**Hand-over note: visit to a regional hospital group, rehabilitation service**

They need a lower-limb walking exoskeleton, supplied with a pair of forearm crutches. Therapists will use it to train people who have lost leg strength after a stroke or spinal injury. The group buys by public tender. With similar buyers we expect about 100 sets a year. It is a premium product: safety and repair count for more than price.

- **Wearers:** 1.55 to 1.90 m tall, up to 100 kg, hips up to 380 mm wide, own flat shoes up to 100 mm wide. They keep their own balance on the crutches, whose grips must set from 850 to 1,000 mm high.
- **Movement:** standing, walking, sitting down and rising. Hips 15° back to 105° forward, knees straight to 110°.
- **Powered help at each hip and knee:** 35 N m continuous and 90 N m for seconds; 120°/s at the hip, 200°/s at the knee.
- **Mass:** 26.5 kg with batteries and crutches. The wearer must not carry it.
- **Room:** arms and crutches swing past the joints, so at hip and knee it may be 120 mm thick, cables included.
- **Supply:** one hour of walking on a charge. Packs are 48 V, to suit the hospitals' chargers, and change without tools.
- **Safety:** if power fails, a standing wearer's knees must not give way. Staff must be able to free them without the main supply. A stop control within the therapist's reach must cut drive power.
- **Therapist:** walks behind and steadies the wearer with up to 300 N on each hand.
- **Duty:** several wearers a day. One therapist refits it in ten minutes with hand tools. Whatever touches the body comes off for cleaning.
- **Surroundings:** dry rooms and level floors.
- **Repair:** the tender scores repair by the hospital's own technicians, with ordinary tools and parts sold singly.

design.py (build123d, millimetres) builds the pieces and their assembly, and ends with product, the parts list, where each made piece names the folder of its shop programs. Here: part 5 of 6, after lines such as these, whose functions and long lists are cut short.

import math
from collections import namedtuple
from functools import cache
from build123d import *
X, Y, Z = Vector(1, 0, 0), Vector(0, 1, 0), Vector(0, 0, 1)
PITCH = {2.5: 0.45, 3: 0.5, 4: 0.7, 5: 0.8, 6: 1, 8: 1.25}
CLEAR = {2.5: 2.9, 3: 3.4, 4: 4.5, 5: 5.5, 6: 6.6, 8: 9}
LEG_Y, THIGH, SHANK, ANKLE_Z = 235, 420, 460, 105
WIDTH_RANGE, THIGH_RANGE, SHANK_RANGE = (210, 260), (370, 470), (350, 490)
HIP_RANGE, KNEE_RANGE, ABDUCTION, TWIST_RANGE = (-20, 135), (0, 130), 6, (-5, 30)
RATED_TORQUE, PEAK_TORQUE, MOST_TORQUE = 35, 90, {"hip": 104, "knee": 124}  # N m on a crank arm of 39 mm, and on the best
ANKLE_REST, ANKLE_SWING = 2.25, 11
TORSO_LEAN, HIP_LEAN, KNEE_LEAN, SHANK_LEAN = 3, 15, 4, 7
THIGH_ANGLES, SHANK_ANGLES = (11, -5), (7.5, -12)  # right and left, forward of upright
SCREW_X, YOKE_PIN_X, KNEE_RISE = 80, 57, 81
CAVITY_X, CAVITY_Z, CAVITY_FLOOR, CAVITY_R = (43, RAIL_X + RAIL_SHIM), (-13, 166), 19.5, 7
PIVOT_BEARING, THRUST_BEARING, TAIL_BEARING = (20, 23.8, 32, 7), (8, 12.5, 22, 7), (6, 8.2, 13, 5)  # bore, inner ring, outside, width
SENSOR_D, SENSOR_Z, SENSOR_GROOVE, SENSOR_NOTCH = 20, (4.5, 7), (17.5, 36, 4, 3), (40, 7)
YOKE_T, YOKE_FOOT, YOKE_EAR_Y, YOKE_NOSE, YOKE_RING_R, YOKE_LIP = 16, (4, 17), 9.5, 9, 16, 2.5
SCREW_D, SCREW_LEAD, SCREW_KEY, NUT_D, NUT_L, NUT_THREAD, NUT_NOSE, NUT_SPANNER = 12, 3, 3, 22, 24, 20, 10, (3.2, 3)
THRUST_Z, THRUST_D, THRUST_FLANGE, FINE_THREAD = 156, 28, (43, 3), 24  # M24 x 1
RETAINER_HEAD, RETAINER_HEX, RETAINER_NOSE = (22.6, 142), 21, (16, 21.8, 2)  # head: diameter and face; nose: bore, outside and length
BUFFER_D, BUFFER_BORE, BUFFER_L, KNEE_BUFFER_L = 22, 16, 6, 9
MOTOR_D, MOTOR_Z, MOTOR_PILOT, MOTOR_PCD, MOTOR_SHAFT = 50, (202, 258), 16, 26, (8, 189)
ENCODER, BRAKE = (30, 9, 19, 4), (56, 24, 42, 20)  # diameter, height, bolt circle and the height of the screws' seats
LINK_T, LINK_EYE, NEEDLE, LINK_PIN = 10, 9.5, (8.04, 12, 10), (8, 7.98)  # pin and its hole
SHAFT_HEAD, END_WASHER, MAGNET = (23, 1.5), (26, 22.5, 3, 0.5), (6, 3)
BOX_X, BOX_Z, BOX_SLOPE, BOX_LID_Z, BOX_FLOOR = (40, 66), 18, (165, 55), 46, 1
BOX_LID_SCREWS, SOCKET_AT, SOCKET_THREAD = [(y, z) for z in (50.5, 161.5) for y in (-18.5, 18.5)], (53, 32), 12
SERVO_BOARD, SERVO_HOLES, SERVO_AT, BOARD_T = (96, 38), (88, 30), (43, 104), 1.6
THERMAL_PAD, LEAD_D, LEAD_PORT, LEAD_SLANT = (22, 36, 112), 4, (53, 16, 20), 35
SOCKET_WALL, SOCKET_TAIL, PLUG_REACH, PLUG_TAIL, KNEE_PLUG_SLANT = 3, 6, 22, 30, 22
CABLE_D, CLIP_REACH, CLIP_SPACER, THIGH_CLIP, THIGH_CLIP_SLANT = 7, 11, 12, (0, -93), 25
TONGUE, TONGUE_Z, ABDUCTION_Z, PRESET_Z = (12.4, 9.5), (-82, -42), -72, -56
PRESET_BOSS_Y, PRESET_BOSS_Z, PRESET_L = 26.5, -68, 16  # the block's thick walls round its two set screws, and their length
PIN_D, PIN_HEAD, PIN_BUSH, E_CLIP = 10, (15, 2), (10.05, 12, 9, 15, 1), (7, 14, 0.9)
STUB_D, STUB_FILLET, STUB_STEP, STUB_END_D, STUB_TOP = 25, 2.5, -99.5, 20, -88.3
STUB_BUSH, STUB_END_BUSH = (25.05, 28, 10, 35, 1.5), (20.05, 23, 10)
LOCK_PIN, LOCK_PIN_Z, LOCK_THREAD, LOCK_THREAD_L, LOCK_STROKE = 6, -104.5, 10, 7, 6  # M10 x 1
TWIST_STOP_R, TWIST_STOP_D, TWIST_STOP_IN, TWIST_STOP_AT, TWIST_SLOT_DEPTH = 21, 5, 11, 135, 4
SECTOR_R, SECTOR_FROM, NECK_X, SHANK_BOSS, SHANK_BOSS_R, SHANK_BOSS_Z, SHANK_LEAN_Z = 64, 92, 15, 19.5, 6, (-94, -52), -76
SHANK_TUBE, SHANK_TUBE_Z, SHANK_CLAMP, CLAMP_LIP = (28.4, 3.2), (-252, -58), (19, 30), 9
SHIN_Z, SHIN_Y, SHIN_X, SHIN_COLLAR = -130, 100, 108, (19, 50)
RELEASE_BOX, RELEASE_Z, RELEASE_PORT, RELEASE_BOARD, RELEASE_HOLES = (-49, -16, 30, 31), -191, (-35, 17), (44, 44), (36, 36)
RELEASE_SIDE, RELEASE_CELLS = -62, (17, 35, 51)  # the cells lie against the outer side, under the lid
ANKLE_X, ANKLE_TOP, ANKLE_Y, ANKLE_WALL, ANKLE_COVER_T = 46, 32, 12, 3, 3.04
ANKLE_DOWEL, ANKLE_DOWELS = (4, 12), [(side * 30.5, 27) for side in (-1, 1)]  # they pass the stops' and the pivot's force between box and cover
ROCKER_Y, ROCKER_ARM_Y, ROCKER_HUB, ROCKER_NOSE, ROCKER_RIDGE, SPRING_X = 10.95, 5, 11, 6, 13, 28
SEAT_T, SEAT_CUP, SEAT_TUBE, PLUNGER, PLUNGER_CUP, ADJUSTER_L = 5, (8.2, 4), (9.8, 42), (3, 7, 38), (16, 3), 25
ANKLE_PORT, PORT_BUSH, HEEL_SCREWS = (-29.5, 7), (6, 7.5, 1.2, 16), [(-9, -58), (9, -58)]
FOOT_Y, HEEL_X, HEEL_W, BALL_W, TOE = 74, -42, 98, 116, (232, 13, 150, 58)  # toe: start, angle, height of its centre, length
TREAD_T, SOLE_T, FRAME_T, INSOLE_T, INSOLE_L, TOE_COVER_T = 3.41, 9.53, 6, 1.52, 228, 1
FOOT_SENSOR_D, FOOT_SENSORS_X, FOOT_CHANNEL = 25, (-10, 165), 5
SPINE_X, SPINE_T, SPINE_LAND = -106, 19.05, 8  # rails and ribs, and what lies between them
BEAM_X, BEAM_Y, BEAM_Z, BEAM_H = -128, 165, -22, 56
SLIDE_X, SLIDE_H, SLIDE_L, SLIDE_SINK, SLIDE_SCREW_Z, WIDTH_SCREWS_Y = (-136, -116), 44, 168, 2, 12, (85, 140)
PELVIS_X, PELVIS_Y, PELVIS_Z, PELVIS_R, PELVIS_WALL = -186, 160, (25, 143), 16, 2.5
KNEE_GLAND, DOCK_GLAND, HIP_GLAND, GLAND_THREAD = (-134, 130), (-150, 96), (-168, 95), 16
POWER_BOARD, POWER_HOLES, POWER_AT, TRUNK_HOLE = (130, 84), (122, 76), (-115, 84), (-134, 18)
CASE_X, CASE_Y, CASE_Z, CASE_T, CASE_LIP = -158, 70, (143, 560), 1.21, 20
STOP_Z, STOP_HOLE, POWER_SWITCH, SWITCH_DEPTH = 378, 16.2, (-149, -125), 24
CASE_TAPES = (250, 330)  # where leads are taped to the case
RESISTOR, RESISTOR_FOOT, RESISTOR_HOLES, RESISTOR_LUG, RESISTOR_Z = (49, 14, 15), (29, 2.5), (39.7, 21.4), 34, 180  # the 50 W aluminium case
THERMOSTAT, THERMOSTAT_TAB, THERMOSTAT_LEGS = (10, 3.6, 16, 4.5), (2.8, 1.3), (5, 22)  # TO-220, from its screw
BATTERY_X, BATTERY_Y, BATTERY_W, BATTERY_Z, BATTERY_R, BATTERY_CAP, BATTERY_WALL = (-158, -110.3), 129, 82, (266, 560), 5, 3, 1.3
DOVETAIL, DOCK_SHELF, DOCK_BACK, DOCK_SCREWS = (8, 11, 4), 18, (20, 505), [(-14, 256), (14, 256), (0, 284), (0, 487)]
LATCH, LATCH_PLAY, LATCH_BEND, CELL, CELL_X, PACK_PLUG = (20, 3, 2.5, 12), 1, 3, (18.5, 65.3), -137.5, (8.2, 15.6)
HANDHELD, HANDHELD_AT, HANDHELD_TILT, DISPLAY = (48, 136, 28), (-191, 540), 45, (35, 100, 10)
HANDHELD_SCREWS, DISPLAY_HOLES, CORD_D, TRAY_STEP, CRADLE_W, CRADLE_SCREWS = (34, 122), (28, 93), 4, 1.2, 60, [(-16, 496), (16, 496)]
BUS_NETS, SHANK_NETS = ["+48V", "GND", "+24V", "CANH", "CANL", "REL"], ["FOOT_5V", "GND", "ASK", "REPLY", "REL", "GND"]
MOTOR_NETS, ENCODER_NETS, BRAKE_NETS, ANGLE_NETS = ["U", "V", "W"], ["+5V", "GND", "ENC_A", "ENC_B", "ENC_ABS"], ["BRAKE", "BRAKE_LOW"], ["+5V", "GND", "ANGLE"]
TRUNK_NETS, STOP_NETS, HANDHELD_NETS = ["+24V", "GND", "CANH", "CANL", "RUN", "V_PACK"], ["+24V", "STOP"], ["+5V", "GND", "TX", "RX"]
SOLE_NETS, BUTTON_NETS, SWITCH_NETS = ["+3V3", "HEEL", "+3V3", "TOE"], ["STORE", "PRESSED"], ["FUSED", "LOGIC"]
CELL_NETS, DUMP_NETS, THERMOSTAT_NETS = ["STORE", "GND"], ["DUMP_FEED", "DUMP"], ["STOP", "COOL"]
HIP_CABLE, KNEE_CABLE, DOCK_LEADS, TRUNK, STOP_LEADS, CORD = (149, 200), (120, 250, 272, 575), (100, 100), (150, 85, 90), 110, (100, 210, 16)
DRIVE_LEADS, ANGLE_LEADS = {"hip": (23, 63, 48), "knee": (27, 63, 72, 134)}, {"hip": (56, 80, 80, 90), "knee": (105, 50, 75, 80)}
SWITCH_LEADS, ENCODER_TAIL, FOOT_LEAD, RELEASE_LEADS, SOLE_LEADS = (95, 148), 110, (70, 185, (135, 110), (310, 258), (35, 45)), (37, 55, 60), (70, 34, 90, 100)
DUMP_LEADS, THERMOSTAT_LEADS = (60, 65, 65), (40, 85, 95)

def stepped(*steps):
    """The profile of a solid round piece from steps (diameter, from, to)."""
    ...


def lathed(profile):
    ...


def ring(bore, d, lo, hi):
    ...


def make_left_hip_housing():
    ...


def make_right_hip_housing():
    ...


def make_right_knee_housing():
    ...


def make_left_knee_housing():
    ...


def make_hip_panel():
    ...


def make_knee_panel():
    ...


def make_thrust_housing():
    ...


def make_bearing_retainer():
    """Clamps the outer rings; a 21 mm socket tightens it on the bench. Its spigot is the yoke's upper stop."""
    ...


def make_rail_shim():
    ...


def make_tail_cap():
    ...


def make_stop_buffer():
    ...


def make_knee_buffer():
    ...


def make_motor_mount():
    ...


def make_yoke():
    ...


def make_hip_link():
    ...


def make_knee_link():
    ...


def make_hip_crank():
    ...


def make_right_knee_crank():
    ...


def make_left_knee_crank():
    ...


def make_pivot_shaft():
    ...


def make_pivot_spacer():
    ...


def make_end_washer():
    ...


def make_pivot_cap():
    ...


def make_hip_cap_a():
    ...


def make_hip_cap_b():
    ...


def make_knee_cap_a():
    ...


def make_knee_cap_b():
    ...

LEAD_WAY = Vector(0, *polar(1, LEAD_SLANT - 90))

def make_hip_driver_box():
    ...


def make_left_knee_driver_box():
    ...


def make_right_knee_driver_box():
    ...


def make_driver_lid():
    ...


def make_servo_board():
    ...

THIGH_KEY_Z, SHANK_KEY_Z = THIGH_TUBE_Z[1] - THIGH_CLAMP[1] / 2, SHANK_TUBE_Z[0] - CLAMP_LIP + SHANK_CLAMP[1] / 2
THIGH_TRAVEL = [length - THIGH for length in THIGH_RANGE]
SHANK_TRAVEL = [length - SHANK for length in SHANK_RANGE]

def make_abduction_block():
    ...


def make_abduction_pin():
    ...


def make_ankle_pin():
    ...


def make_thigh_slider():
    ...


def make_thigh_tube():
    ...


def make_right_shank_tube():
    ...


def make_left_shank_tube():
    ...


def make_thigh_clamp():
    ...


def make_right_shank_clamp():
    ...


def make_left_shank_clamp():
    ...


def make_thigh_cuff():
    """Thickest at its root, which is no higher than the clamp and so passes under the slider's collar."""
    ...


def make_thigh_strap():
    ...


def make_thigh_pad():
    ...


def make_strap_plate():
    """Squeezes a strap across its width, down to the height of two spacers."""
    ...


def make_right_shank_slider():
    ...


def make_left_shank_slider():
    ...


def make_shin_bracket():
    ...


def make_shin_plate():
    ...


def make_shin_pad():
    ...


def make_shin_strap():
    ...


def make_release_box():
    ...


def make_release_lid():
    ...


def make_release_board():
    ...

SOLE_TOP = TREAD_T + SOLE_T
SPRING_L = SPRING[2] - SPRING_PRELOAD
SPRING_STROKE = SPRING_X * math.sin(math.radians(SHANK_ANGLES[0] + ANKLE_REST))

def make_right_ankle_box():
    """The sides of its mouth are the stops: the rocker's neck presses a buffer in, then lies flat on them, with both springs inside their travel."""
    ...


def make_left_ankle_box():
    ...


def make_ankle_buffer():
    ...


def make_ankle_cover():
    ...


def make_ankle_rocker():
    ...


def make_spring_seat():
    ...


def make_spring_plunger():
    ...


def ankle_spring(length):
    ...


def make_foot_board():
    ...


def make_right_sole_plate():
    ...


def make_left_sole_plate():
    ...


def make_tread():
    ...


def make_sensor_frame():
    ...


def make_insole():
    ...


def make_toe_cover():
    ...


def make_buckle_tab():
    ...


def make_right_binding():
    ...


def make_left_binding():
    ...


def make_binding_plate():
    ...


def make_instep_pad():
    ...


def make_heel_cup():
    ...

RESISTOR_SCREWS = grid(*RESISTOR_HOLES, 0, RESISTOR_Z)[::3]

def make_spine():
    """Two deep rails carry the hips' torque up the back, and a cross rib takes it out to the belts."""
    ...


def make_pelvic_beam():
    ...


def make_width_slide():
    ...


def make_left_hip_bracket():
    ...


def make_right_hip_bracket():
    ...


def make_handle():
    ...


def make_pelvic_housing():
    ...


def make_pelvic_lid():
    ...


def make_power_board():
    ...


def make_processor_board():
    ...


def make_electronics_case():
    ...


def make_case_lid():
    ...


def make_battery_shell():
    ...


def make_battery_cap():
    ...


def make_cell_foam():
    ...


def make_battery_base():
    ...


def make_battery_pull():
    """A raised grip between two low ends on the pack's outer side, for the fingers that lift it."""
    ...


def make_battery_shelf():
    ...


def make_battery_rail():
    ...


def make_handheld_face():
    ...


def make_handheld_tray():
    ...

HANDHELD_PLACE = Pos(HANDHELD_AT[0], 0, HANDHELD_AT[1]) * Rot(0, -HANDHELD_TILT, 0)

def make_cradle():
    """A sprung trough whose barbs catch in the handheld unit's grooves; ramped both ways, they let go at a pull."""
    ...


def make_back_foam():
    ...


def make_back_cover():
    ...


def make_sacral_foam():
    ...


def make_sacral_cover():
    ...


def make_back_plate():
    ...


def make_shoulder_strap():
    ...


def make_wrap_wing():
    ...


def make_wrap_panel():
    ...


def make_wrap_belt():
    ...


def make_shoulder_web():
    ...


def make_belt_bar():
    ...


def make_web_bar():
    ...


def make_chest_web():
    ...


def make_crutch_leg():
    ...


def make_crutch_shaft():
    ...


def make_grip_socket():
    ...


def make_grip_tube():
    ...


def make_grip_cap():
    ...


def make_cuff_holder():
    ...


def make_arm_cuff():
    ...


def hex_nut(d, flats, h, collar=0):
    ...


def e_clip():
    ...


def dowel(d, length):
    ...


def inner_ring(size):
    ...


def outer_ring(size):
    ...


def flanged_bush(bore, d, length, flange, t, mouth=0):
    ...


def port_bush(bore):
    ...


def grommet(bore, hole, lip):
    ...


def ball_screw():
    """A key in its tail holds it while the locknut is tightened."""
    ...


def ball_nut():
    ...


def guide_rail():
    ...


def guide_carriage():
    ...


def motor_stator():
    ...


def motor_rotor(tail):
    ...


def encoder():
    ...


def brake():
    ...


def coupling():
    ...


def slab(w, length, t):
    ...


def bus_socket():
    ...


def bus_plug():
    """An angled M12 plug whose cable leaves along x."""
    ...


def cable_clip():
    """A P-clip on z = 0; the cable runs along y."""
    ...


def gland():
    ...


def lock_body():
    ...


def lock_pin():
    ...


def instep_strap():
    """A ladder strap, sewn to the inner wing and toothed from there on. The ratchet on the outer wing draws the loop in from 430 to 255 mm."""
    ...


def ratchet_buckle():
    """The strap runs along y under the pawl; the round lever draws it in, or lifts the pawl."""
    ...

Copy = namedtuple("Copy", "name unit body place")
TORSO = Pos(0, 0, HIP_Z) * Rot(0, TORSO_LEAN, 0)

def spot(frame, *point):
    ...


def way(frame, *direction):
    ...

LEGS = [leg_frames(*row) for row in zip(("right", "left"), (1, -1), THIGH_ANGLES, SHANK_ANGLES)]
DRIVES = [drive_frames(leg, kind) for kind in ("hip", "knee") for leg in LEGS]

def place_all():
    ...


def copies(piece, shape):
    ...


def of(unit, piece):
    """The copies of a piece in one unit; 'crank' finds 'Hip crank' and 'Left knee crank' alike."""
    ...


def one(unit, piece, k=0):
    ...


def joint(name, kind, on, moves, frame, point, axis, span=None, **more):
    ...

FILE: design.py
def mechanism():
    m = {key: [] for key in ("joints", "loops", "couples", "drives", "stops", "followers", "springs", "limbs", "bends")}
    for leg, thigh_angle, shank_angle in zip(LEGS, THIGH_ANGLES, SHANK_ANGLES):
        s, h, origin = leg.side, leg.hand, (0, 0, 0)
        hip, knee = thigh_angle + TORSO_LEAN, thigh_angle - shank_angle
        pelvis, thigh, shank, foot = (f"{s} {unit}" for unit in ("pelvis", "thigh", "shank", "foot"))
        width, latch_x = [y - LEG_Y for y in WIDTH_RANGE], BATTERY_X[1] + 0.3 + LATCH[1] / 2
        swing = [ANKLE_REST + shank_angle + a for a in (-ANKLE_SWING, ANKLE_SWING)]
        m["joints"] += [
            joint(f"{s} hip width", "slide", "torso", f"{s} hip drive", TORSO, (SLIDE_X[1], -h * BATTERY_Y, BEAM_Z), Y * -h, width, holds_by=[one(pelvis, "Width slide"), "Pelvic beam-1"]),
            # with the thigh set under 395 mm the controller ends flexion at 120 degrees, short of the knee motor's cap
            joint(f"{s} hip", "hinge", f"{s} hip drive", f"{s} hip crank", leg.hip, origin, -Y, [a - hip for a in HIP_RANGE]),
            joint(f"{s} abduction", "hinge", f"{s} hip crank", f"{s} hip block", leg.hip, (0, 0, ABDUCTION_Z), X * -h, [0, ABDUCTION],
                  after={f"{s} abduction lock": 660}, holds_by=[one(thigh, "Abduction lock screw"), one(f"{s} hip", "crank")]),
            joint(f"{s} abduction lock", "screw", f"{s} hip block", f"{s} abduction lock", leg.hip, (0, -h * PRESET_BOSS_Y, PRESET_Z), Y * -h, [0, 5040], pitch=PITCH[8], comes_out=True),
            joint(f"{s} twist lock", "slide", f"{s} hip block", f"{s} twist lock", leg.hip, (0, 0, LOCK_PIN_Z), -X, [0, LOCK_STROKE],
                  holds_by=[one(thigh, "Twist lock pin"), one(thigh, "Twist lock body")]),
            joint(f"{s} thigh twist", "hinge", f"{s} hip block", f"{s} thigh slider", leg.hip, (0, 0, LOCK_PIN_Z), Z * -h, TWIST_RANGE,
                  after={f"{s} twist lock": LOCK_STROKE}, holds_by=[one(thigh, "Twist lock pin"), one(thigh, "Thigh slider")]),
            joint(f"{s} thigh length", "slide", f"{s} thigh slider", thigh, leg.knee, (0, 0, THIGH_KEY_Z), -Z, THIGH_TRAVEL,
                  holds_by=[one(thigh, "Thigh tube"), one(thigh, "Thigh slider")]),
            joint(f"{s} knee", "hinge", thigh, shank, leg.knee, origin, Y, [a - knee for a in KNEE_RANGE]),
            joint(f"{s} shank length", "slide", shank, f"{s} shank slider", leg.tube, (0, 0, SHANK_KEY_Z), -Z, SHANK_TRAVEL,
                  holds_by=[one(shank, "shank clamp"), one(foot, "shank slider")]),
            # the springs take the first 29 N m each way and the stops the rest; stiffness is set by changing springs
            joint(f"{s} ankle", "hinge", f"{s} shank slider", foot, leg.foot, origin, -Y, swing, holds_by="load"),
            # lifted out by hand; once seated it stands on its shelf under the barb of its rail
            joint(f"{s} battery", "slide", "torso", f"{s} battery", TORSO, (BATTERY_X[1], -h * BATTERY_Y, BATTERY_Z[0]), Z, [0, 200],
                  comes_out=True, holds_by="hand", after={f"{s} battery latch": LATCH_BEND})]
        m["limbs"].append({"name": f"{s} battery latch", "of": one(pelvis, "Battery rail"), "at": spot(TORSO, latch_x, -h * BATTERY_Y, DOCK_BACK[1] + 2), "axis": Y, "range": [0, LATCH_BEND],
                           "box": [(latch_x - 5, -LATCH[0] - 1, DOCK_BACK[1] + 2), (SPINE_X, LATCH[0] + 1, BATTERY_Z[1] + 15)]})
        m["stops"] += [{"joint": f"{s} {name}", "at": end, "between": pair} for name, ends, pair in (
            ("hip width", width[:1], [one(pelvis, "Width slide"), one(pelvis, "Width screw", 1)]),
            ("hip width", width[1:], [one(pelvis, "Width slide"), one(pelvis, "Width screw", 0)]),
            ("abduction", [0], [one(thigh, "Preset screw"), one(f"{s} hip", "crank")]),
            ("thigh twist", TWIST_RANGE, [one(thigh, "Twist stop pin"), one(thigh, "Thigh slider")]),
            ("thigh length", THIGH_TRAVEL, [one(thigh, "Key screw"), one(thigh, "Thigh slider")]),
            ("shank length", SHANK_TRAVEL, [one(shank, "Key screw"), one(foot, "shank slider")]),
            ("ankle", swing, [one(foot, "Ankle rocker"), one(foot, "ankle box")])) for end in ends]
        m["bends"] += [[buffer.name, one(foot, "Ankle rocker")] for buffer in of(foot, "Ankle buffer")]
        for end in (f"{s} heel", f"{s} toe"):
            spring, plunger = of(end, "ankle spring")[0], of(end, "Spring plunger")[0]
            lift = spot(leg.foot.inverse(), plunger.place.position).Z + ROCKER_NOSE + PLUNGER[0]
            m["joints"].append(joint(plunger.body, "slide", foot, plunger.body, plunger.place, origin, Z, [-7 - lift, 7 - lift]))
            m["followers"].append({"joint": plunger.body, "between": [plunger.name, one(foot, "Ankle rocker")], "toward": 1})
            m["springs"].append({"copy": spring.name, "from": [foot, spring.place.position], "to": [plunger.body, plunger.place.position]})
    for d in DRIVES:
        u = d.name
        m["joints"] += [joint(f"{u} link", "hinge", d.moving, f"{u} link", d.frame, d.lug, Y),
                        joint(f"{u} yoke", "slide", d.fixed, f"{u} yoke", d.frame, d.pin, Z, yoke_travel(d)),
                        joint(f"{u} rotor", "hinge", d.fixed, f"{u} rotor", d.frame, (SCREW_X, 0, THRUST_Z + d.rise), Z)]
        m["loops"].append({"between": [f"{u} link", f"{u} yoke"], "at": spot(d.frame, d.pin), "axis": Y})
        m["couples"].append({"follows": f"{u} rotor", "drive": f"{u} yoke", "ratio": -360 / SCREW_LEAD, "between": [one(u, "Ball screw"), one(u, "Ball nut")], "unit": True})
        # 0.48 N m on a 3 mm lead at 90% gives 0.9 kN. The current limit is 1.22 N m or 2.3 kN, which tilts the carriage with 53 of its 120 N m; the brake slips at 72.
        # The hip's arm is 45 mm at best and 35 mm seated, the knee's 54 and 42 mm; both are rated here on 39 mm
        m["drives"].append({"joint": u, "by": [one(u, "Motor stator"), one(u, "motor rotor")], "rated": RATED_TORQUE, "peak": PEAK_TORQUE,
                            "speed": 200 if d.kind == "knee" else 120, "brake": d.kind == "knee"})
    return m


def yoke_travel(d):
    """From buffer to buffer."""
    low = CAVITY_Z[0] + (KNEE_BUFFER_L if d.kind == "knee" else BUFFER_L) + NUT_L + YOKE_T / 2
    return [z + d.rise - d.pin.Z for z in (low, RETAINER_HEAD[1] - BUFFER_L - YOKE_T / 2)]


def gait(right, left, seconds):
    move = {}
    for leg, (hip, knee, ankle), thigh_angle, shank_angle in zip(LEGS, (right, left), THIGH_ANGLES, SHANK_ANGLES):
        move |= {f"{leg.side} hip": hip - thigh_angle - TORSO_LEAN, f"{leg.side} knee": knee - thigh_angle + shank_angle, f"{leg.side} ankle": ankle + shank_angle}
    return {"move": move, "seconds": seconds}


# ======================================================================== order of assembly
def step(names, direction=None, travel=80, **more):
    return {"put": names if isinstance(names, list) else [names], **({"from": direction, "travel": travel} if direction is not None else {}), **more}


def fit(unit, piece, direction=None, travel=80):
    """Steps that fit a unit's copies of a piece: from one direction, or each down its own axis."""
    lots = {}
    for c in of(unit, piece):
        lots.setdefault(tuple(round(v, 6) + 0 for v in (way(c.place, Z) if direction is None else direction)), []).append(c.name)
    return [step(names, list(towards), travel) for towards, names in lots.items()]


def group(name, steps, direction, travel=150, **more):
    return [{"group": name, "steps": steps}, step(f"@{name}", direction, travel, **more)]


def wrap(unit, piece):
    return [step(c.name, in_place="wound") for c in of(unit, piece)]


def bearings(unit, kind, side=Z):
    return [step([a.name, b.name], way(a.place, side)) for a, b in zip(of(unit, f"{kind} bearing outer ring"), of(unit, f"{kind} bearing inner ring"))]


def drive_steps(d):
    u = d.name
    out, up, back, lid, across = way(d.frame, Y * -d.hand), way(d.frame, Z), way(d.frame, X), way(d.box, X), way(d.box, Y)
    key = way(of(u, "Coupling screw")[0].place, Z)
    link_steps = [step(one(u, "link")), *fit(u, "Needle bearing")]
    guide = [step([one(u, "Guide rail"), one(u, "Guide carriage")]), *fit(u, "Yoke", -back), *fit(u, "Yoke screw"), *group(f"{u} link", link_steps, -back), *fit(u, "Yoke pin")]
    tail = [step(one(u, "Tail cap")), step(one(u, "buffer", -1), up)]
    motor = [step([one(u, "Motor stator"), one(u, "motor rotor")]), *fit(u, "Knee brake"), *fit(u, "Brake screw"), *fit(u, "Motor encoder"), *fit(u, "Encoder screw"),
             *fit(u, "Motor mount", -up), *fit(u, "Motor screw"), *fit(u, "Coupling", -up), step(one(u, "Coupling screw", 1), key)]
    thrust = [step(one(u, "Thrust housing")), *reversed(bearings(u, "Thrust", -Z)), *fit(u, "Bearing retainer", -up), step(one(u, "Stop buffer"), -up)]
    return [
        step(one(u, f"{d.kind} housing")), *group(f"{u} guide", guide, out), *group(f"{u} thrust pair", thrust, up), *fit(u, "Flange screw"),
        step([one(u, "Ball screw"), one(u, "Ball nut")], -up, 320), *fit(u, "Screw locknut"),
        step([one(u, "Tail bearing outer ring"), one(u, "Tail bearing inner ring")], -up), *group(f"{u} tail", tail, -up),
        # the rail floats until now, so the screw lines it up: the shim is peeled to the gap, and each end is tightened with the nut run to that end
        *fit(u, "Rail shim", out), *fit(u, "Rail screw"),
        *group(f"{u} motor", motor, up), *fit(u, "Mount screw"), step(one(u, "Coupling screw"), key),
        *fit(u, "crank", way(d.crank, -Z) if d.kind == "knee" else -up, 120), *fit(u, "Crank pin"), *fit(u, "Pivot spacer"), *bearings(u, "Pivot"), *fit(u, "Pivot shaft"),
        *fit(u, "End washer"), *fit(u, "End screw"), *fit(u, "Sensor magnet"),
        *group(f"{u} sensor", [step(one(u, "Pivot cap")), *fit(u, "Angle sensor", -out)], out), step(one(u, "Pivot cap", 1), -out), *fit(u, "Pivot cap screw"),
        *fit(u, "driver box", lid), *fit(u, "Thermal pad"), *fit(u, "Servo board"), *fit(u, "Servo screw"), *fit(u, "Bus socket"),
        step(one(u, "Socket nut"), path=[way(of(u, "Socket nut")[0].place, Z) * (7 if d.kind == "knee" else 4), up * 23.5 + lid * 0.5, lid * 40]),
        *(lid_steps(d) if d.kind == "hip" else []), *fit(u, "panel", out), *fit(u, "Panel screw"),
        *fit(u, "cap a", across), *fit(u, "cap b", -across), *fit(u, "Cap screw"), *fit(u, "Cap tie screw")]


def lid_steps(d):
    return [step(one(d.name, "Driver lid"), path=[way(d.box, X) * 3, way(d.frame, Y * -d.hand) * 60]), *fit(d.name, "Driver lid screw")]


def clip_steps(u):
    return [*fit(u, "Clip spacer"), *fit(u, "Cable clip"), *fit(u, "Clip screw")]


def foot_steps(leg):
    s, out = leg.side, Y * -leg.hand
    u = f"{s} foot"
    rocker = [step(one(u, "Ankle rocker")), *fit(u, "Pin bush"), *fit(u, "shank slider"), *fit(u, "Socket screw")]
    for end in (f"{s} heel", f"{s} toe"):
        rocker += group(f"{end} spring", [step(one(end, "Spring seat")), *fit(end, "ankle spring"), *fit(end, "Spring plunger")], -Z)
    outer, inner = ("Right binding", "Left binding")[::leg.hand]
    lean = way(of(u, "Buckle tab")[0].place, Z)
    binding = [step(one(u, outer)), *fit(u, "Buckle tab"), *fit(u, "Instep pad", -lean), step([one(u, "Ratchet buckle"), one(u, "Instep strap")], X),
               *fit(u, "Strap washer", None, 20), *fit(u, "Buckle screw", None, 20), *fit(u, inner, X)]
    return [
        step(one(u, "ankle box")), *fit(u, "Ankle dowel"), *fit(u, "Lead bush"), *fit(u, "Ankle buffer"), *fit(u, "Foot board"), *fit(u, "Foot board screw"), *group(f"{s} rocker", rocker, out),
        *fit(u, "sole plate", -Z), *fit(u, "Sole screw"), *fit(u, "Toe cover"), *fit(u, "Sensor frame", Z, 60), *fit(u, "Foot sensor"),
        *group(f"{s} binding", binding, Z), *fit(u, "Binding plate", None, 40), *fit(u, "Binding screw", None, 40), step(one(u, "Insole"), path=[Z * 30, X * 300]),
        *fit(u, "Heel cup", -out), *fit(u, "Heel screw", None, 30)]


def strap_steps(unit, limb):
    """Each strap is wound on with its hook tape, which is sewn to it in the flat."""
    return [*wrap(unit, f"{limb} strap"), *wrap(unit, f"{limb} hook tape")]


def anchor_steps(unit):
    return [*fit(unit, "Strap spacer", None, 30), *fit(unit, "Strap plate", None, 30), *fit(unit, "Strap screw", None, 30)]


def leg_steps(leg, knee):
    s, out, up, down = leg.side, Y * -leg.hand, way(leg.knee, Z), way(leg.tube, -Z)
    thigh, shank, shin, foot, forward = f"{s} thigh", f"{s} shank", f"{s} shin", f"{s} foot", way(leg.tube, X)
    cuff = [step(one(shin, "Shin plate")), *fit(shin, "Shin nut"), *fit(shin, "Shin bracket", forward, 10), *fit(shin, "Shin screw"), *fit(shin, "Shin pad", -forward)]
    release = [step("Release box-1"), *fit("release", "Release board"), *fit("release", "Board screw"), step("Release button-1", path=[way(leg.tube, -Y) * 12, -forward * 40]),
               *fit("release", "Button nut"), *fit("release", "Release cells", -forward)]
    return [
        *drive_steps(knee), *fit(shank, "shank tube", down), *fit(shank, "Socket screw"),
        *group(f"{s} shin cuff", cuff, down, 260), *fit(shin, "Shin key screw"), *fit(shin, "Clamp screw"),
        *(group("brake release", release, down) if s == "left" else []),
        *fit(shank, "shank clamp", down), *group(f"{s} foot", foot_steps(leg), down, 260), *fit(shank, "Key screw"), *fit(shank, "Clamp screw"),
        *fit(foot, "Ankle cover"), *fit(foot, "Ankle cover screw"), *fit(foot, "Ankle pin"), *fit(foot, "Pin clip", Z, 20),
        *fit(f"{s} heel", "Ankle adjuster"), *fit(f"{s} toe", "Ankle adjuster"), *fit(foot, "Tread", -Z),  # the springs lie slack until now
        *fit(thigh, "Thigh tube", up, 360), *fit(thigh, "Socket screw"), *fit(thigh, "Thigh clamp", up, 220), *fit(thigh, "Thigh cuff", -out), *fit(thigh, "Cuff screw"), *lid_steps(knee),
        *([*fit("release", "Release lid", -forward), *fit("release", "Cover screw")] if s == "left" else []), *strap_steps(shin, "Shin"),
        *strap_steps(thigh, "Thigh"), *anchor_steps(thigh), *fit(thigh, "Thigh pad tape", up), *fit(thigh, "Thigh pad", up)]


def side_steps(leg, hip, knee):
    s, out, down = leg.side, Y * -leg.hand, way(leg.hip, -Z)
    pelvis, thigh = f"{s} pelvis", f"{s} thigh"
    slide = [step(one(pelvis, "hip bracket")), *fit(pelvis, "Width slide", -out), *fit(pelvis, "Slide screw")]
    drive = [*drive_steps(hip), *clip_steps(hip.name), *fit(pelvis, "Bracket dowel"), *group(f"{s} slide", slide, -out), *fit(pelvis, "Bracket screw"), *fit(thigh, "Pin bush", None, 20)]
    block = [step(one(thigh, "Abduction block")), *fit(thigh, "Stub bush"), *fit(thigh, "Stub flange bush"), *fit(thigh, "Twist stop pin"), *fit(thigh, "Thigh slider", down),
             *fit(thigh, "End washer"), *fit(thigh, "End screw"), step([one(thigh, "Twist lock body"), one(thigh, "Twist lock pin")], way(leg.hip, -X)), *clip_steps(thigh)]
    return [
        *group(f"{s} hip drive", drive, out, 220), *fit(pelvis, "Width washer"), *fit(pelvis, "Width screw"),
        *group(f"{s} hip block", block, down), *fit(thigh, "Abduction pin", None, 50), *fit(thigh, "Pin clip", down, 20), *fit(thigh, "Preset screw"), *fit(thigh, "Abduction lock screw"),
        *group(f"{s} leg", leg_steps(leg, knee), down, 320), *fit(thigh, "Key screw"), *fit(thigh, "Clamp screw"), *fit(hip.name, "Bus plug"), *fit(knee.name, "Bus plug")]


def crutch_steps(u):
    up, top = way(of(u, "Crutch shaft")[0].place, Z), way(of(u, "Cuff holder")[0].place, Z)
    return [step(one(u, "Crutch shaft")), *fit(u, "Grip socket", -up, 600), *fit(u, "Grip tube"), *fit(u, "Grip sleeve", None, 150), *fit(u, "Grip cap"), *fit(u, "Cuff holder"),
            *fit(u, "Arm cuff", top), *fit(u, "Crutch leg", -up, 220), *fit(u, "Crutch tip", -up), *fit(u, "crutch bolt"), *fit(u, "Crutch nut")]


def order():
    front, up, face = way(TORSO, X), way(TORSO, Z), way(TORSO * HANDHELD_PLACE, Z)
    case = [step("Electronics case-1"), *fit("case", "Board standoff", front), *fit("case", "Clinch nut", None, 20), *fit("case", "Trunk grommet", -up), *fit("case", "Cord grommet")]
    lid = [step("Case lid-1"), *fit("lid", "Clinch nut"), *fit("lid", "Stop button"), *fit("lid", "Switch nut"), *fit("lid", "Cradle", -front), *fit("lid", "Housing screw")]
    handheld = [step("Handheld face-1"), *fit("handheld", "Display module", -face), *fit("handheld", "Board screw"), *fit("handheld", "Handheld tray"), *fit("handheld", "Cover screw")]
    steps = [step("Spine-1"), *fit("torso", "Pelvic beam", -front), *fit("torso", "Beam screw"), step(["Handle-1", "Handle-2"], -front), *fit("torso", "Handle screw"),
             *fit("power", "Pelvic housing", -front), *fit("power", "Housing screw", None, 120), *fit("power", "Cable gland", None, 15), *fit("power", "Gland nut", None, 15),
             *fit("power", "Power switch", None, 30), *fit("power", "Switch nut", None, 30), *fit("power", "Power board", None, 120),
             *fit("power", "Board screw", None, 120), *group("case", case, None, path=[up * 4, -front * 120]), *fit("case", "Housing screw"),
             *fit("case", "Brake resistor"), *fit("case", "Thermostat"), *fit("case", "Resistor screw"),
             *fit("case", "Processor board"), *fit("case", "Processor screw")]
    for leg, hip, knee in zip(LEGS, DRIVES[:2], DRIVES[2:]):
        u = f"{leg.side} pelvis"
        steps += [*fit(u, "Battery shelf", -front), *fit(u, "Battery rail", -front), *fit(u, "Dock screw"), *fit(u, "Dock plug"), *side_steps(leg, hip, knee)]
    steps += [*fit("power", "Pelvic lid", -front), *fit("power", "Cover screw"), *group("case lid", lid, -front), *fit("lid", "Lid screw"), *group("handheld", handheld, face),
              *fit("torso", "Back plate"), *fit("torso", "Back screw"), *fit("torso", "Pad tape"), *fit("torso", "foam"), *fit("torso", "cover")]
    for leg in LEGS:
        u = f"{leg.side} pelvis"
        battery = [step(one(u, "Battery shell")), *fit(u, "Battery base", -up), *fit(u, "Cell pack", up, 320), *fit(u, "Cell foam", up), *fit(u, "Battery cap"), *fit(u, "Battery screw"), *fit(u, "Battery pull")]
        sewn = [step(one(u, "Wrap wing")), *(wrap("torso", "Wrap panel") + wrap("torso", "Edge tape") if leg.hand > 0 else []), *fit(u, "Wrap ring", front), *wrap(u, "Wrap belt"), *wrap(u, "Hook tape")]
        steps += [*group(f"{leg.side} half of the wrap", sewn, None, path=[Y * -leg.hand * 6, front * 300]), *fit(u, "Belt bar", -up, 150), *fit(u, "Belt bar screw", None, 15),
                  *wrap(u, "Shoulder strap"), *fit(u, "Strap buckle", None, 30), *anchor_steps(u), *fit(u, "Strap washer", None, 8), *fit(u, "Web bar", None, 5),
                  *wrap(u, "Shoulder web"), *fit(u, "Web screw", None, 30), *group(f"{leg.side} battery", battery, up, 340)]
    steps += [*fit("torso", "Strap buckle"), *wrap("torso", "Chest web")]
    for leg in LEGS:
        steps += group(f"{leg.side} crutch", crutch_steps(f"{leg.side} crutch"), Y * -leg.hand)
    return steps


# ======================================================================== wiring
# Packs    48 V, 30 A peak: two 13S2P packs with a 15 A fuse each, dock leads, power board J1 and J2, joined by ideal diodes ahead of a 20 A fuse. All blade fuses break 80 V DC.
# +48V     DC relay and soft-start switch in series, then a 5 A fuse for each drive: hip and knee cables, M12 sockets, servo boards; bridge to motor on J2, 4.2 A rated.
# DUMP     above 58.7 V the brake resistor (J9) takes up to 420 W; sitting down gives it some 300 J, which it passes to the spine.
#          It has a 3 A slow fuse; left on, it is cut off by the processor after 1 s, or by its thermostat (processor board J4).
# +24V     2 A fuse, power switch (J8) and 3 A converter: processor board by the trunk; servo boards and knee brakes (J4, 0.3 A each) behind a third relay.
# +5V      0.5 A on each servo board: encoder J3, angle sensor J5, and behind a 0.2 A PTC, by J6 and the foot lead, the foot board on a serial line of its own.
#          0.5 A on the processor board: handheld unit by its cord.
# RUN      the relays' coils, through stop button, thermostat and watchdog in series: each takes away motor and brake current.
#          The knee brakes bite within 30 ms, and until then the servo boards short the motors.
# REL      from the release cells (J4) to both brakes, once the sunk button has been held for 3 s and while the bus is dead: 26 V to lift them, sinking to 15 V.
COLOURS = ["red", "black", "white", "blue", "yellow", "green"]
BUS_AMPS, BUS_SIZES = [4.2, 4.2, 0.5, 0.05, 0.05, 0.6], ["AWG20", "AWG20", "AWG24", "AWG26", "AWG26", "AWG24"]


def on_board(unit, piece, ref, **more):
    return {"board": one(unit, piece), "ref": ref, **more}


def lead(copy, point, out, row, by="lead", **more):
    """Where wires leave a bought unit, in its own coordinates."""
    return {"on": copy.name, "by": by, "at": spot(copy.place, point), "out": way(copy.place, out), "row": way(copy.place, row), **more}


def hold(frame, point, along, **how):
    return {"at": spot(frame, point), "along": way(frame, along), **how}


def led(frame, hand, *points):
    return [spot(frame, x, hand * y, z) for x, y, z in points]


def pin_to_pin(nets, a, b, size, amps, first=1):
    return [[net, f"{a}.{first + k}", f"{b}.{k + 1}", f"{size} {COLOURS[k]}", amps] for k, net in enumerate(nets)]


def harness(name, after, ends, runs, holds=None, **conductors):
    return {"name": name.capitalize(), "after": after, "ends": ends, "holds": holds or {}, "runs": runs, **conductors}


def drive_wiring(d):
    u, b, knee, h = d.name, d.box, d.kind == "knee", d.hand
    outer, ready, housing = h if knee else -h, one(u, "Socket nut"), one(u, f"{d.kind} housing")
    servo = lambda ref, **more: on_board(u, "Servo board", ref, **more)
    exit_at = lambda piece, r, z, turn=0, out=X: lead(Copy(one(u, piece), u, d.fixed, b * Rot(0, 0, turn)), (r, 0, z), out, Y)
    encoder_z, beside_motor = MOTOR_Z[1] + knee * BRAKE[1] + ENCODER[1] / 2, (BRAKE[0] if knee else MOTOR_D) / 2 + 2
    length = dict(zip(("bus", "motor", "encoder", "brake"), DRIVE_LEADS[d.kind]))
    if knee:
        dabs, inside = [((64.2, -19.5, 64.5), Z), ((44.3, -19.5, 106), Z)], [(42, -20, 3), (58, -19.5, 35)]
    else:
        dabs, inside = [((60, -19.5, CAVITY_Z[0] + 1.3), X), ((CAVITY_X[1] - 1.3, -19.5, 20), Z)], [(42, -20, -1)]
    found = [
        harness(f"{u} socket leads", one(u, "Thermal pad"),
                {"m12": lead(of(u, "Bus socket")[0], (0, 0, -SOCKET_TAIL), -Z, X, pitch=1.6, after=one(u, "Bus socket")), "j": servo("J1")}, [["m12", length["bus"], "j"]],
                wires=[[net, f"m12.{k + 1}", f"j.{k + 1}", f"{BUS_SIZES[k]} silicone {COLOURS[k]}", BUS_AMPS[k]] for k, net in enumerate(BUS_NETS)]),
        harness(f"{u} motor leads", ready, {"m": exit_at("Motor stator", MOTOR_D / 2, MOTOR_Z[0] + 6), "j": servo("J2")},
                [["m", length["motor"], *led(b, 1, (36, 0, 199), (45, 0, 180)), "j"]], wires=pin_to_pin(MOTOR_NETS, "j", "m", "AWG20 silicone", 4.2)),
        harness(f"{u} encoder leads", ready, {"e": exit_at("Motor encoder", ENCODER[0] / 2, encoder_z, -15), "j": servo("J3")},
                [["e", length["encoder"], *led(b * Rot(0, 0, -15), 1, (beside_motor - 4, 0, encoder_z - 2), (beside_motor, 0, encoder_z - 10), (beside_motor, 0, 250)), "tape", ENCODER_TAIL,
                  *led(b, 1, (34, -9, 203), (46, -9.5, 178), (57, -9.5, 156), (60, -12, 144)), "j"]],
                {"tape": hold(b * Rot(0, 0, -15), (MOTOR_D / 2 + 1.3, 0, 228), Z, by="tape", on=one(u, "Motor stator"))}, wires=pin_to_pin(ENCODER_NETS, "j", "e", "AWG28 PTFE", 0.05)),
        harness(f"{u} angle leads", ready, {"s": lead(of(u, "Angle sensor")[0], (SENSOR_D / 2, 0, 1.2), X, Y), "j": servo("J5", fitted_in_place=True)},
                [["s", ANGLE_LEADS[d.kind][0], *led(d.frame, h, (15.5, -26.5, 0), (19.5, -22.3, 0), (25, -20.4, 0), (35, -20.4, 0), *inside), "g0",
                  ANGLE_LEADS[d.kind][1], *led(d.frame, h, *([] if knee else [(98, -19.5, -10.5), (109, -19.5, 2)])), "g1",
                  ANGLE_LEADS[d.kind][2 + (outer > 0)], *led(b, outer, (32 if knee else 29.5, 18, 37), (39, 17.5, 40.5), (46, 13, 43), (56, 8, 52)), *led(b, 1, (60, -6, 63)), "j"]],
                {f"g{k}": hold(d.frame, (x, h * y, z), along, by="glue", on=housing) for k, ((x, y, z), along) in enumerate(dabs)},
                wires=pin_to_pin(ANGLE_NETS, "j", "s", "AWG30 PTFE", 0.02))]
    if knee:
        found.append(harness(f"{u} brake leads", ready, {"b": exit_at("Knee brake", BRAKE[0] / 2 - 1.5, MOTOR_Z[1], 15, -Z), "j": servo("J4")},
                             [["b", length["brake"], *led(b * Rot(0, 0, 15), 1, (beside_motor - 1.5, 0, 228)),
                               *led(b, 1, (34, 9, 203), (46, 9.5, 178), (57, 9.5, 156), (60, 12, 145)), "j"]], wires=pin_to_pin(BRAKE_NETS, "j", "b", "AWG26 PTFE", 0.3)))
    return found


def bus_cable(d, socket, gland, clips, run):
    plug, nets = of(d.name, "Bus plug")[0], [f"OUT{socket}>+48V", "GND", "D24>+24V", *BUS_NETS[3:]]
    ends = {"j": on_board("power", "Power board", f"J{socket}", keyed="by length and label", fitted_in_place=True),
            "m12": {"on": one(d.name, "Bus socket"), "drawn": plug.name, "by": "M12 power 6", "at": spot(plug.place, PLUG_TAIL, 0, PLUG_REACH), "out": way(plug.place, X)}}
    holds = {"gland": hold(gland.place, (0, 0, 18), Z, by=gland.name),
             **{f"clip{k}": hold(c.place, (CLIP_REACH, 0, CABLE_D / 2 + 1.1), Y, by=c.name) for k, c in enumerate(clips)}}
    cores = [[net, str(k + 1), str(k + 1), COLOURS[k], BUS_AMPS[k]] for k, net in enumerate(nets)]
    return harness(f"{d.name} cable", plug.name, ends, [run], holds, cables=[{"kind": "3x2x0.5 screened twisted-pair robot cable", "d": CABLE_D, "from": "j", "to": "m12", "cores": cores}])


def side_wiring(leg, hip, knee):
    s, h, out, k = leg.side, leg.hand, -leg.hand, int(leg.hand < 0)
    hip_gland, knee_gland, dock_gland = of("power", "Cable gland")[k::2]
    clips = of(hip.name, "Cable clip") + of(f"{s} thigh", "Cable clip")
    return [
        bus_cable(hip, 5 + k, hip_gland, [], ["j", HIP_CABLE[0], "gland", HIP_CABLE[1], *led(TORSO, out, (-170, 140, -80)), "m12"]),
        bus_cable(knee, 3 + k, knee_gland, clips, [
            "j", KNEE_CABLE[0], "gland", KNEE_CABLE[1], *led(TORSO, out, (-120, 205, 232)), "clip0", KNEE_CABLE[2], *led(leg.hip, h, (-5, -58, 45)), "clip1",
            KNEE_CABLE[3], *led(leg.knee, h, (110, -45, 200), (125, -45, 70), (60, -45, 5)), "m12"]),
        harness(f"{s} dock leads", one(f"{s} pelvis", "Dock plug"),
                {"dock": lead(of(f"{s} pelvis", "Dock plug")[0], (0, 0, -DOCK_SHELF), -Z, Y, "solder", pitch=7.2), "j": on_board("power", "Power board", f"J{1 + k}")},
                [{"via": ["dock", DOCK_LEADS[0], "gland"], "cover": "braid"}, ["gland", DOCK_LEADS[1], "j"]], {"gland": hold(dock_gland.place, (0, 0, 18), Z, by=dock_gland.name)},
                wires=[["GND", "j.1", "dock.1", "AWG14 black", 15], [f"PACK{1 + k}", "j.2", "dock.2", "AWG14 red", 15]])]  # XT60: pin 1, at the bevelled end, is minus

def foot_wiring(leg, knee):
    s, h = leg.side, leg.hand
    u, crank, tube = f"{s} foot", one(knee.name, "crank"), one(f"{s} shank", "shank tube")
    box, floor = one(u, "ankle box"), SOLE_TOP + FRAME_T / 2 - ANKLE_Z
    mirror_y = lambda v: Vector(v.X, -h * v.Y, v.Z)
    wires = pin_to_pin(SHANK_NETS, "a", "b", "AWG28 silicone", 0.3)
    sleeved = lambda *via: {"via": list(via), "cover": "sleeve"}
    upper = {"port": hold(knee.box, mirror_y(Vector(LEAD_PORT) + LEAD_WAY * 2), mirror_y(LEAD_WAY), by=one(knee.name, "driver box")),
             "knee": hold(leg.shank, (0, h * (SHANK_BOSS + 2), SHANK_BOSS_Z[1] - 10), Z, tie=crank)}
    lower = {"ankle": hold(leg.foot, (ANKLE_PORT[0], h * ANKLE_PORT[1], ANKLE_TOP - PORT_BUSH[3] / 2), Z, by=one(u, "Lead bush")), "wall": hold(leg.foot, (-16, h * 10, -6), Z, by="glue", on=box)}
    from_knee = [["a", FOOT_LEAD[0], *led(knee.box, -h, (59, 2, 58), (54, 6, 36)), "port"], sleeved("port", FOOT_LEAD[1], *led(leg.knee, h, (12, 48, 20)), "knee")]
    to_foot = ["ankle", FOOT_LEAD[4][0], "wall", FOOT_LEAD[4][1], *led(leg.foot, h, (-11, 2, -21), (-5, -7, -28)), "b"]
    slack = led(leg.ankle, h, (-75, 5, 130))
    servo, board_in, closing = on_board(knee.name, "Servo board", "J6"), on_board(u, "Foot board", "J1", fitted_in_place=True), f"@{s} foot"
    if s == "right":
        tie = {"shank": hold(leg.tube, (0, h * (SHANK_TUBE[0] / 2 + 2), RELEASE_Z), Z, tie=tube)}
        found = [harness(f"{s} foot lead", closing, {"a": servo, "b": board_in},
                         [*from_knee, sleeved("knee", FOOT_LEAD[2][0], *led(leg.tube, h, (0, 22, SHIN_Z)), "shank", FOOT_LEAD[3][0], *slack, "ankle"), to_foot], upper | tie | lower, wires=wires)]
    else:
        release = of("release", "Release box")[0]
        inlet, outlet = ({"box": hold(release.place, (*RELEASE_PORT, side * (RELEASE_BOX[3] - 1)), Z, by=release.name)} for side in (-1, 1))
        found = [harness("release lead", closing, {"a": servo, "b": on_board("release", "Release board", "J1", fitted_in_place=True)},
                         [*from_knee, sleeved("knee", FOOT_LEAD[2][1], *led(leg.tube, h, (-16, 22, SHIN_Z + 20)), "box"), ["box", RELEASE_LEADS[0], "b"]], upper | inlet, wires=wires),
                 harness(f"{s} foot lead", closing, {"a": on_board("release", "Release board", "J2"), "b": board_in},
                         [["a", RELEASE_LEADS[0], "box"], sleeved("box", FOOT_LEAD[3][1], *slack, "ankle"), to_foot], outlet | lower, wires=wires),
                 harness("button leads", "Button nut-1", {"j": on_board("release", "Release board", "J3"), "b": lead(of("release", "Release button")[0], (0, 0, -16), -Z, X, "solder", pitch=4)},
                         [["b", RELEASE_LEADS[1], "j"]], wires=pin_to_pin(BUTTON_NETS, "j", "b", "AWG28 silicone", 0.01)),
                 harness("cell leads", "Release cells-1", {"j": on_board("release", "Release board", "J4"), "c": lead(of("release", "Release cells")[0], (-4, RELEASE_CELLS[1], 8), Y, Z)},
                         [["c", RELEASE_LEADS[2], "j"]], wires=pin_to_pin(CELL_NETS, "j", "c", "AWG24 silicone", 0.9))]
    heel, toe = of(u, "Foot sensor")
    ends = {"j": on_board(u, "Foot board", "J2", fitted_in_place=True), "heel": lead(heel, (0, -h * FOOT_SENSOR_D / 2, FRAME_T / 2), Y * -h, X), "toe": lead(toe, (-FOOT_SENSOR_D / 2, 0, FRAME_T / 2), -X, Y)}
    return [*found, harness(f"{s} sole leads", toe.name, ends, [
        ["j", SOLE_LEADS[0], *led(leg.foot, h, (0, -7, -68), (0, 0, -85), (0, 12, floor)), "y"], ["y", SOLE_LEADS[1], *led(leg.foot, h, (-1, 44, floor), (-9, 53, floor)), "heel"],
        ["y", SOLE_LEADS[2], *led(leg.foot, h, (2, 45, floor), (28, 72, floor), (45, FOOT_Y, floor)), "arch", SOLE_LEADS[3], "toe"]],
        {name: hold(leg.foot, (x, h * y, floor), along, by="tape", on=one(u, "sole plate")) for name, x, y, along in (("y", 0, 32, Y), ("arch", 60, FOOT_Y, X))},
        wires=pin_to_pin(SOLE_NETS[:2], "j", "heel", "AWG30 PTFE", 0.01) + pin_to_pin(SOLE_NETS[2:], "j", "toe", "AWG30 PTFE", 0.01, first=3))]


def torso_wiring():
    held, case = TORSO * HANDHELD_PLACE, "Electronics case-1"
    main = lambda ref: on_board("case", "Processor board", ref)
    return [
        harness("trunk", "Processor screw-1", {"p": on_board("power", "Power board", "J7"), "m": main("J1")},
                [{"via": ["p", TRUNK[0], *led(TORSO, 1, (TRUNK_HOLE[0], -3, CASE_Z[0]), (TRUNK_HOLE[0] - 4, -10, RESISTOR_Z + 10)), "t0", TRUNK[1], "t1", TRUNK[2], "m"], "cover": "twisted"}],
                {f"t{k}": hold(TORSO, (SPINE_X - CASE_T - 2.6, -20, z), Z, by="tape", on=case) for k, z in enumerate(CASE_TAPES)}, wires=pin_to_pin(TRUNK_NETS, "p", "m", "AWG24", 0.5)),
        harness("resistor leads", "Resistor screw-1",
                {"p": on_board("power", "Power board", "J9"),
                 **{name: lead(of("case", "Brake resistor")[0], (x, 0, RESISTOR[2] / 2 + 1), Z, X, "solder") for name, x in (("a", -RESISTOR_LUG), ("b", RESISTOR_LUG))}},
                [{"via": ["p", DUMP_LEADS[0], "y"], "cover": "twisted"}, ["y", DUMP_LEADS[1], "a"], ["y", DUMP_LEADS[2], "b"]], {"y": hold(TORSO, (TRUNK_HOLE[0], 4, CASE_Z[0] + 8), Z)},
                wires=[[net, f"p.{k + 1}", f"{end}.1", f"AWG20 silicone {COLOURS[k]}", 1.2] for k, (net, end) in enumerate(zip(DUMP_NETS, "ab"))]),
        harness("thermostat leads", "Processor screw-1",
                {"m": main("J4"), "t": lead(of("case", "Thermostat")[0], (0, THERMOSTAT_LEGS[1], THERMOSTAT[3] / 2), Y, X, "solder", pitch=THERMOSTAT_LEGS[0])},
                [{"via": ["t", THERMOSTAT_LEADS[0], "t0", THERMOSTAT_LEADS[1], "t1", THERMOSTAT_LEADS[2], "m"], "cover": "twisted"}],
                {f"t{k}": hold(TORSO, (SPINE_X - CASE_T - 1.8, RESISTOR_SCREWS[1][0], z), Z, by="tape", on=case) for k, z in enumerate(CASE_TAPES)},
                wires=pin_to_pin(THERMOSTAT_NETS, "m", "t", "AWG24 silicone", 0.2)),
        harness("switch leads", one("power", "Board screw"),
                {"p": on_board("power", "Power board", "J8"), "s": lead(of("power", "Power switch")[0], (0, 0, -SWITCH_DEPTH), -Z, X, "solder", pitch=6)},
                [{"via": ["s", SWITCH_LEADS[0], "tape", SWITCH_LEADS[1], "p"], "cover": "twisted"}],
                {"tape": hold(TORSO, (SPINE_X - PELVIS_WALL - 1.8, -92, 100), Y, by="tape", on=one("power", "Pelvic housing"))}, wires=pin_to_pin(SWITCH_NETS, "p", "s", "AWG22", 1)),
        harness("stop leads", "Processor screw-1", {"m": main("J2"), "b": lead(of("lid", "Stop button")[0], (0, 0, -SWITCH_DEPTH), -Z, X, "solder", pitch=6)},
                [{"via": ["b", STOP_LEADS, *led(TORSO, 1, (-122, 18, 366), (-135, 42, 380)), "m"], "cover": "twisted"}], wires=pin_to_pin(STOP_NETS, "m", "b", "AWG24", 0.2)),
        harness("handheld cord", "Processor screw-1", {"m": main("J3"), "d": lead(of("handheld", "Display module")[0], (0, DISPLAY[1] / 2, -BOARD_T / 2), Y, X, "solder", pitch=2, after=one("handheld", "Board screw"))},
                [["m", CORD[0], "grommet", CORD[1], *led(TORSO, 1, (-128, 22, 600), (-165, 40, 618), (-192, 78, 608), (-195, 100, 570)), "nose", CORD[2], "d"]],
                {"grommet": hold(of("case", "Cord grommet")[0].place, (0, 0, 1), Z, by="Cord grommet-1"), "nose": hold(held, (0, HANDHELD[1] / 2 - 1.5, 0), Y, by="Handheld face-1")},
                cables=[{"kind": "4x0.14 cable", "d": CORD_D - 0.1, "from": "m", "to": "d",
                         "cores": [[net, str(k + 1), str(k + 1), COLOURS[k], 0.1] for k, net in enumerate(HANDHELD_NETS)]}])]


def harnesses():
    found = torso_wiring() + [lot for d in DRIVES for lot in drive_wiring(d)]
    for leg, hip, knee in zip(LEGS, DRIVES[:2], DRIVES[2:]):
        found += side_wiring(leg, hip, knee) + foot_wiring(leg, knee)
    return found


if __name__ == "__main__":
    place_all()
    assembly = Compound(children=[
        *copies("Left hip housing", make_left_hip_housing()),  # Left hip housing
        *copies("Right hip housing", make_right_hip_housing()),  # Right hip housing
        *copies("Right knee housing", make_right_knee_housing()),  # Right knee housing
        *copies("Left knee housing", make_left_knee_housing()),  # Left knee housing
        *copies("Hip panel", make_hip_panel()),  # Hip panel
        *copies("Knee panel", make_knee_panel()),  # Knee panel
        *copies("Thrust housing", make_thrust_housing()),  # Thrust housing
        *copies("Bearing retainer", make_bearing_retainer()),  # Bearing retainer
        *copies("Rail shim", make_rail_shim()),  # Rail shim
        *copies("Tail cap", make_tail_cap()),  # Tail cap
        *copies("Stop buffer", make_stop_buffer()),  # Stop buffer
        *copies("Knee buffer", make_knee_buffer()),  # Knee buffer
        *copies("Motor mount", make_motor_mount()),  # Motor mount
        *copies("Yoke", make_yoke()),  # Yoke
        *copies("Hip link", make_hip_link()),  # Hip link
        *copies("Knee link", make_knee_link()),  # Knee link
        *copies("Hip crank", make_hip_crank()),  # Hip crank
        *copies("Right knee crank", make_right_knee_crank()),  # Right knee crank
        *copies("Left knee crank", make_left_knee_crank()),  # Left knee crank
        *copies("Pivot shaft", make_pivot_shaft()),  # Pivot shaft
        *copies("Pivot spacer", make_pivot_spacer()),  # Pivot spacer
        *copies("End washer", make_end_washer()),  # End washer
        *copies("Pivot cap", make_pivot_cap()),  # Pivot cap
        *copies("Hip cap A", make_hip_cap_a()),  # Hip cap A
        *copies("Hip cap B", make_hip_cap_b()),  # Hip cap B
        *copies("Knee cap A", make_knee_cap_a()),  # Knee cap A
        *copies("Knee cap B", make_knee_cap_b()),  # Knee cap B
        *copies("Hip driver box", make_hip_driver_box()),  # Hip driver box
        *copies("Left knee driver box", make_left_knee_driver_box()),  # Left knee driver box
        *copies("Right knee driver box", make_right_knee_driver_box()),  # Right knee driver box
        *copies("Driver lid", make_driver_lid()),  # Driver lid
        *copies("Servo board", make_servo_board()),  # Servo board
        *copies("Abduction block", make_abduction_block()),  # Abduction block
        *copies("Abduction pin", make_abduction_pin()),  # Abduction pin
        *copies("Ankle pin", make_ankle_pin()),  # Ankle pin
        *copies("Thigh slider", make_thigh_slider()),  # Thigh slider
        *copies("Thigh tube", make_thigh_tube()),  # Thigh tube
        *copies("Right shank tube", make_right_shank_tube()),  # Right shank tube
        *copies("Left shank tube", make_left_shank_tube()),  # Left shank tube
        *copies("Thigh clamp", make_thigh_clamp()),  # Thigh clamp
        *copies("Right shank clamp", make_right_shank_clamp()),  # Right shank clamp
        *copies("Left shank clamp", make_left_shank_clamp()),  # Left shank clamp
        *copies("Thigh cuff", make_thigh_cuff()),  # Thigh cuff
        *copies("Thigh strap", make_thigh_strap()),  # Thigh strap
        *copies("Thigh pad", make_thigh_pad()),  # Thigh pad
        *copies("Strap plate", make_strap_plate()),  # Strap plate
        *copies("Right shank slider", make_right_shank_slider()),  # Right shank slider
        *copies("Left shank slider", make_left_shank_slider()),  # Left shank slider
        *copies("Shin bracket", make_shin_bracket()),  # Shin bracket
        *copies("Shin plate", make_shin_plate()),  # Shin plate
        *copies("Shin pad", make_shin_pad()),  # Shin pad
        *copies("Shin strap", make_shin_strap()),  # Shin strap
        *copies("Release box", make_release_box()),  # Release box
        *copies("Release lid", make_release_lid()),  # Release lid
        *copies("Release board", make_release_board()),  # Release board
        *copies("Right ankle box", make_right_ankle_box()),  # Right ankle box
        *copies("Left ankle box", make_left_ankle_box()),  # Left ankle box
        *copies("Ankle buffer", make_ankle_buffer()),  # Ankle buffer
        *copies("Ankle cover", make_ankle_cover()),  # Ankle cover
        *copies("Ankle rocker", make_ankle_rocker()),  # Ankle rocker
        *copies("Spring seat", make_spring_seat()),  # Spring seat
        *copies("Spring plunger", make_spring_plunger()),  # Spring plunger
        *copies("Pressed ankle spring", ankle_spring(SPRING_L - SPRING_STROKE)),  # Pressed ankle spring
        *copies("Eased ankle spring", ankle_spring(SPRING_L + SPRING_STROKE)),  # Eased ankle spring
        *copies("Foot board", make_foot_board()),  # Foot board
        *copies("Right sole plate", make_right_sole_plate()),  # Right sole plate
        *copies("Left sole plate", make_left_sole_plate()),  # Left sole plate
        *copies("Tread", make_tread()),  # Tread
        *copies("Sensor frame", make_sensor_frame()),  # Sensor frame
        *copies("Insole", make_insole()),  # Insole
        *copies("Toe cover", make_toe_cover()),  # Toe cover
        *copies("Right binding", make_right_binding()),  # Right binding
        *copies("Left binding", make_left_binding()),  # Left binding
        *copies("Binding plate", make_binding_plate()),  # Binding plate
        *copies("Instep strap", instep_strap()),  # Instep strap
        *copies("Instep pad", make_instep_pad()),  # Instep pad
        *copies("Buckle tab", make_buckle_tab()),  # Buckle tab
        *copies("Heel cup", make_heel_cup()),  # Heel cup
        *copies("Spine", make_spine()),  # Spine
        *copies("Pelvic beam", make_pelvic_beam()),  # Pelvic beam
        *copies("Width slide", make_width_slide()),  # Width slide
        *copies("Left hip bracket", make_left_hip_bracket()),  # Left hip bracket
        *copies("Right hip bracket", make_right_hip_bracket()),  # Right hip bracket
        *copies("Handle", make_handle()),  # Handle
        *copies("Pelvic housing", make_pelvic_housing()),  # Pelvic housing
        *copies("Pelvic lid", make_pelvic_lid()),  # Pelvic lid
        *copies("Power board", make_power_board()),  # Power board
        *copies("Processor board", make_processor_board()),  # Processor board
        *copies("Electronics case", make_electronics_case()),  # Electronics case
        *copies("Case lid", make_case_lid()),  # Case lid
        *copies("Battery shell", make_battery_shell()),  # Battery shell
        *copies("Battery cap", make_battery_cap()),  # Battery cap
        *copies("Cell foam", make_cell_foam()),  # Cell foam
        *copies("Battery base", make_battery_base()),  # Battery base
        *copies("Battery pull", make_battery_pull()),  # Battery pull
        *copies("Battery shelf", make_battery_shelf()),  # Battery shelf
        *copies("Battery rail", make_battery_rail()),  # Battery rail
        *copies("Handheld face", make_handheld_face()),  # Handheld face
        *copies("Handheld tray", make_handheld_tray()),  # Handheld tray
        *copies("Cradle", make_cradle()),  # Cradle
        *copies("Back foam", make_back_foam()),  # Back foam
        *copies("Back cover", make_back_cover()),  # Back cover
        *copies("Sacral foam", make_sacral_foam()),  # Sacral foam
        *copies("Sacral cover", make_sacral_cover()),  # Sacral cover
        *copies("Back plate", make_back_plate()),  # Back plate
        *copies("Shoulder strap", make_shoulder_strap()),  # Shoulder strap
        *copies("Wrap wing", make_wrap_wing()),  # Wrap wing
        *copies("Wrap panel", make_wrap_panel()),  # Wrap panel
        *copies("Wrap belt", make_wrap_belt()),  # Wrap belt
        *copies("Shoulder web", make_shoulder_web()),  # Shoulder web
        *copies("Belt bar", make_belt_bar()),  # Belt bar
        *copies("Web bar", make_web_bar()),  # Web bar
        *copies("Chest web", make_chest_web()),  # Chest web
        *copies("Crutch leg", make_crutch_leg()),  # Crutch leg
        *copies("Crutch shaft", make_crutch_shaft()),  # Crutch shaft
        *copies("Grip socket", make_grip_socket()),  # Grip socket
        *copies("Grip tube", make_grip_tube()),  # Grip tube
        *copies("Grip cap", make_grip_cap()),  # Grip cap
        *copies("Cuff holder", make_cuff_holder()),  # Cuff holder
        *copies("Arm cuff", make_arm_cuff()),  # Arm cuff
        *copies("Motor stator", motor_stator()),  # Motor stator
        *copies("Hip motor rotor", motor_rotor(ENCODER[1])),  # Hip motor rotor
        *copies("Knee motor rotor", motor_rotor(ENCODER[1] + BRAKE[1])),  # Knee motor rotor
        *copies("Motor encoder", encoder()),  # Motor encoder
        *copies("Knee brake", brake()),  # Knee brake
        *copies("Coupling", coupling()),  # Coupling
        *copies("Ball screw", ball_screw()),  # Ball screw
        *copies("Ball nut", ball_nut()),  # Ball nut
        *copies("Screw locknut", hex_nut(8, 13, 4)),  # Screw locknut
        *copies("Guide rail", guide_rail()),  # Guide rail
        *copies("Guide carriage", guide_carriage()),  # Guide carriage
        *copies("Thrust bearing inner ring", inner_ring(THRUST_BEARING)),  # Thrust bearing inner ring
        *copies("Thrust bearing outer ring", outer_ring(THRUST_BEARING)),  # Thrust bearing outer ring
        *copies("Tail bearing inner ring", inner_ring(TAIL_BEARING)),  # Tail bearing inner ring
        *copies("Tail bearing outer ring", outer_ring(TAIL_BEARING)),  # Tail bearing outer ring
        *copies("Pivot bearing inner ring", inner_ring(PIVOT_BEARING)),  # Pivot bearing inner ring
        *copies("Pivot bearing outer ring", outer_ring(PIVOT_BEARING)),  # Pivot bearing outer ring
        *copies("Needle bearing", lathed(ring(*NEEDLE[:2], 0, NEEDLE[2]))),  # Needle bearing
        *copies("Crank pin", dowel(LINK_PIN[0], 24)),  # Crank pin
        *copies("Yoke pin", dowel(LINK_PIN[0], 18)),  # Yoke pin
        *copies("Sensor magnet", lathed(stepped((MAGNET[0], 0, MAGNET[1])))),  # Sensor magnet
        *copies("Angle sensor", lathed(stepped((SENSOR_D, 0, SENSOR_Z[1] - SENSOR_Z[0])))),  # Angle sensor
        *copies("Thermal pad", slab(*THERMAL_PAD[:2], SERVO_AT[0] - BOX_X[0])),  # Thermal pad
        *copies("Bus socket", bus_socket()),  # Bus socket
        *copies("Socket nut", hex_nut(SOCKET_THREAD, 15, 2.5)),  # Socket nut
        *copies("Gland nut", hex_nut(GLAND_THREAD, 20, 5)),  # Gland nut
        *copies("Bus plug", bus_plug()),  # Bus plug
        *copies("Cable clip", cable_clip()),  # Cable clip
        *copies("Clip spacer", lathed(ring(CLEAR[3], 8, 0, CLIP_SPACER))),  # Clip spacer
        *copies("Cable gland", gland()),  # Cable gland
        *copies("Trunk grommet", grommet(TRUNK_HOLE[1], TRUNK_HOLE[1] + 3, TRUNK_HOLE[1] + 6)),  # Trunk grommet
        *copies("Cord grommet", grommet(CORD_D, 8, 11)),  # Cord grommet
        *copies("Lead bush", port_bush(LEAD_D)),  # Lead bush
        *copies("Pin bush", flanged_bush(*PIN_BUSH)),  # Pin bush
        *copies("Pin clip", e_clip()),  # Pin clip
        *copies("Stub bush", lathed(ring(*STUB_END_BUSH[:2], 0, STUB_END_BUSH[2]))),  # Stub bush
        *copies("Stub flange bush", flanged_bush(*STUB_BUSH, STUB_FILLET + 0.3)),  # Stub flange bush
        *copies("Twist stop pin", dowel(TWIST_STOP_D, 16)),  # Twist stop pin
        *copies("Ankle dowel", dowel(*ANKLE_DOWEL)),  # Ankle dowel
        *copies("Twist lock body", lock_body()),  # Twist lock body
        *copies("Twist lock pin", lock_pin()),  # Twist lock pin
        *copies("Bracket dowel", dowel(5, 16)),  # Bracket dowel
        *copies("Foot sensor", lathed(stepped((FOOT_SENSOR_D, 0, FRAME_T)))),  # Foot sensor
        *copies("Ratchet buckle", ratchet_buckle()),  # Ratchet buckle
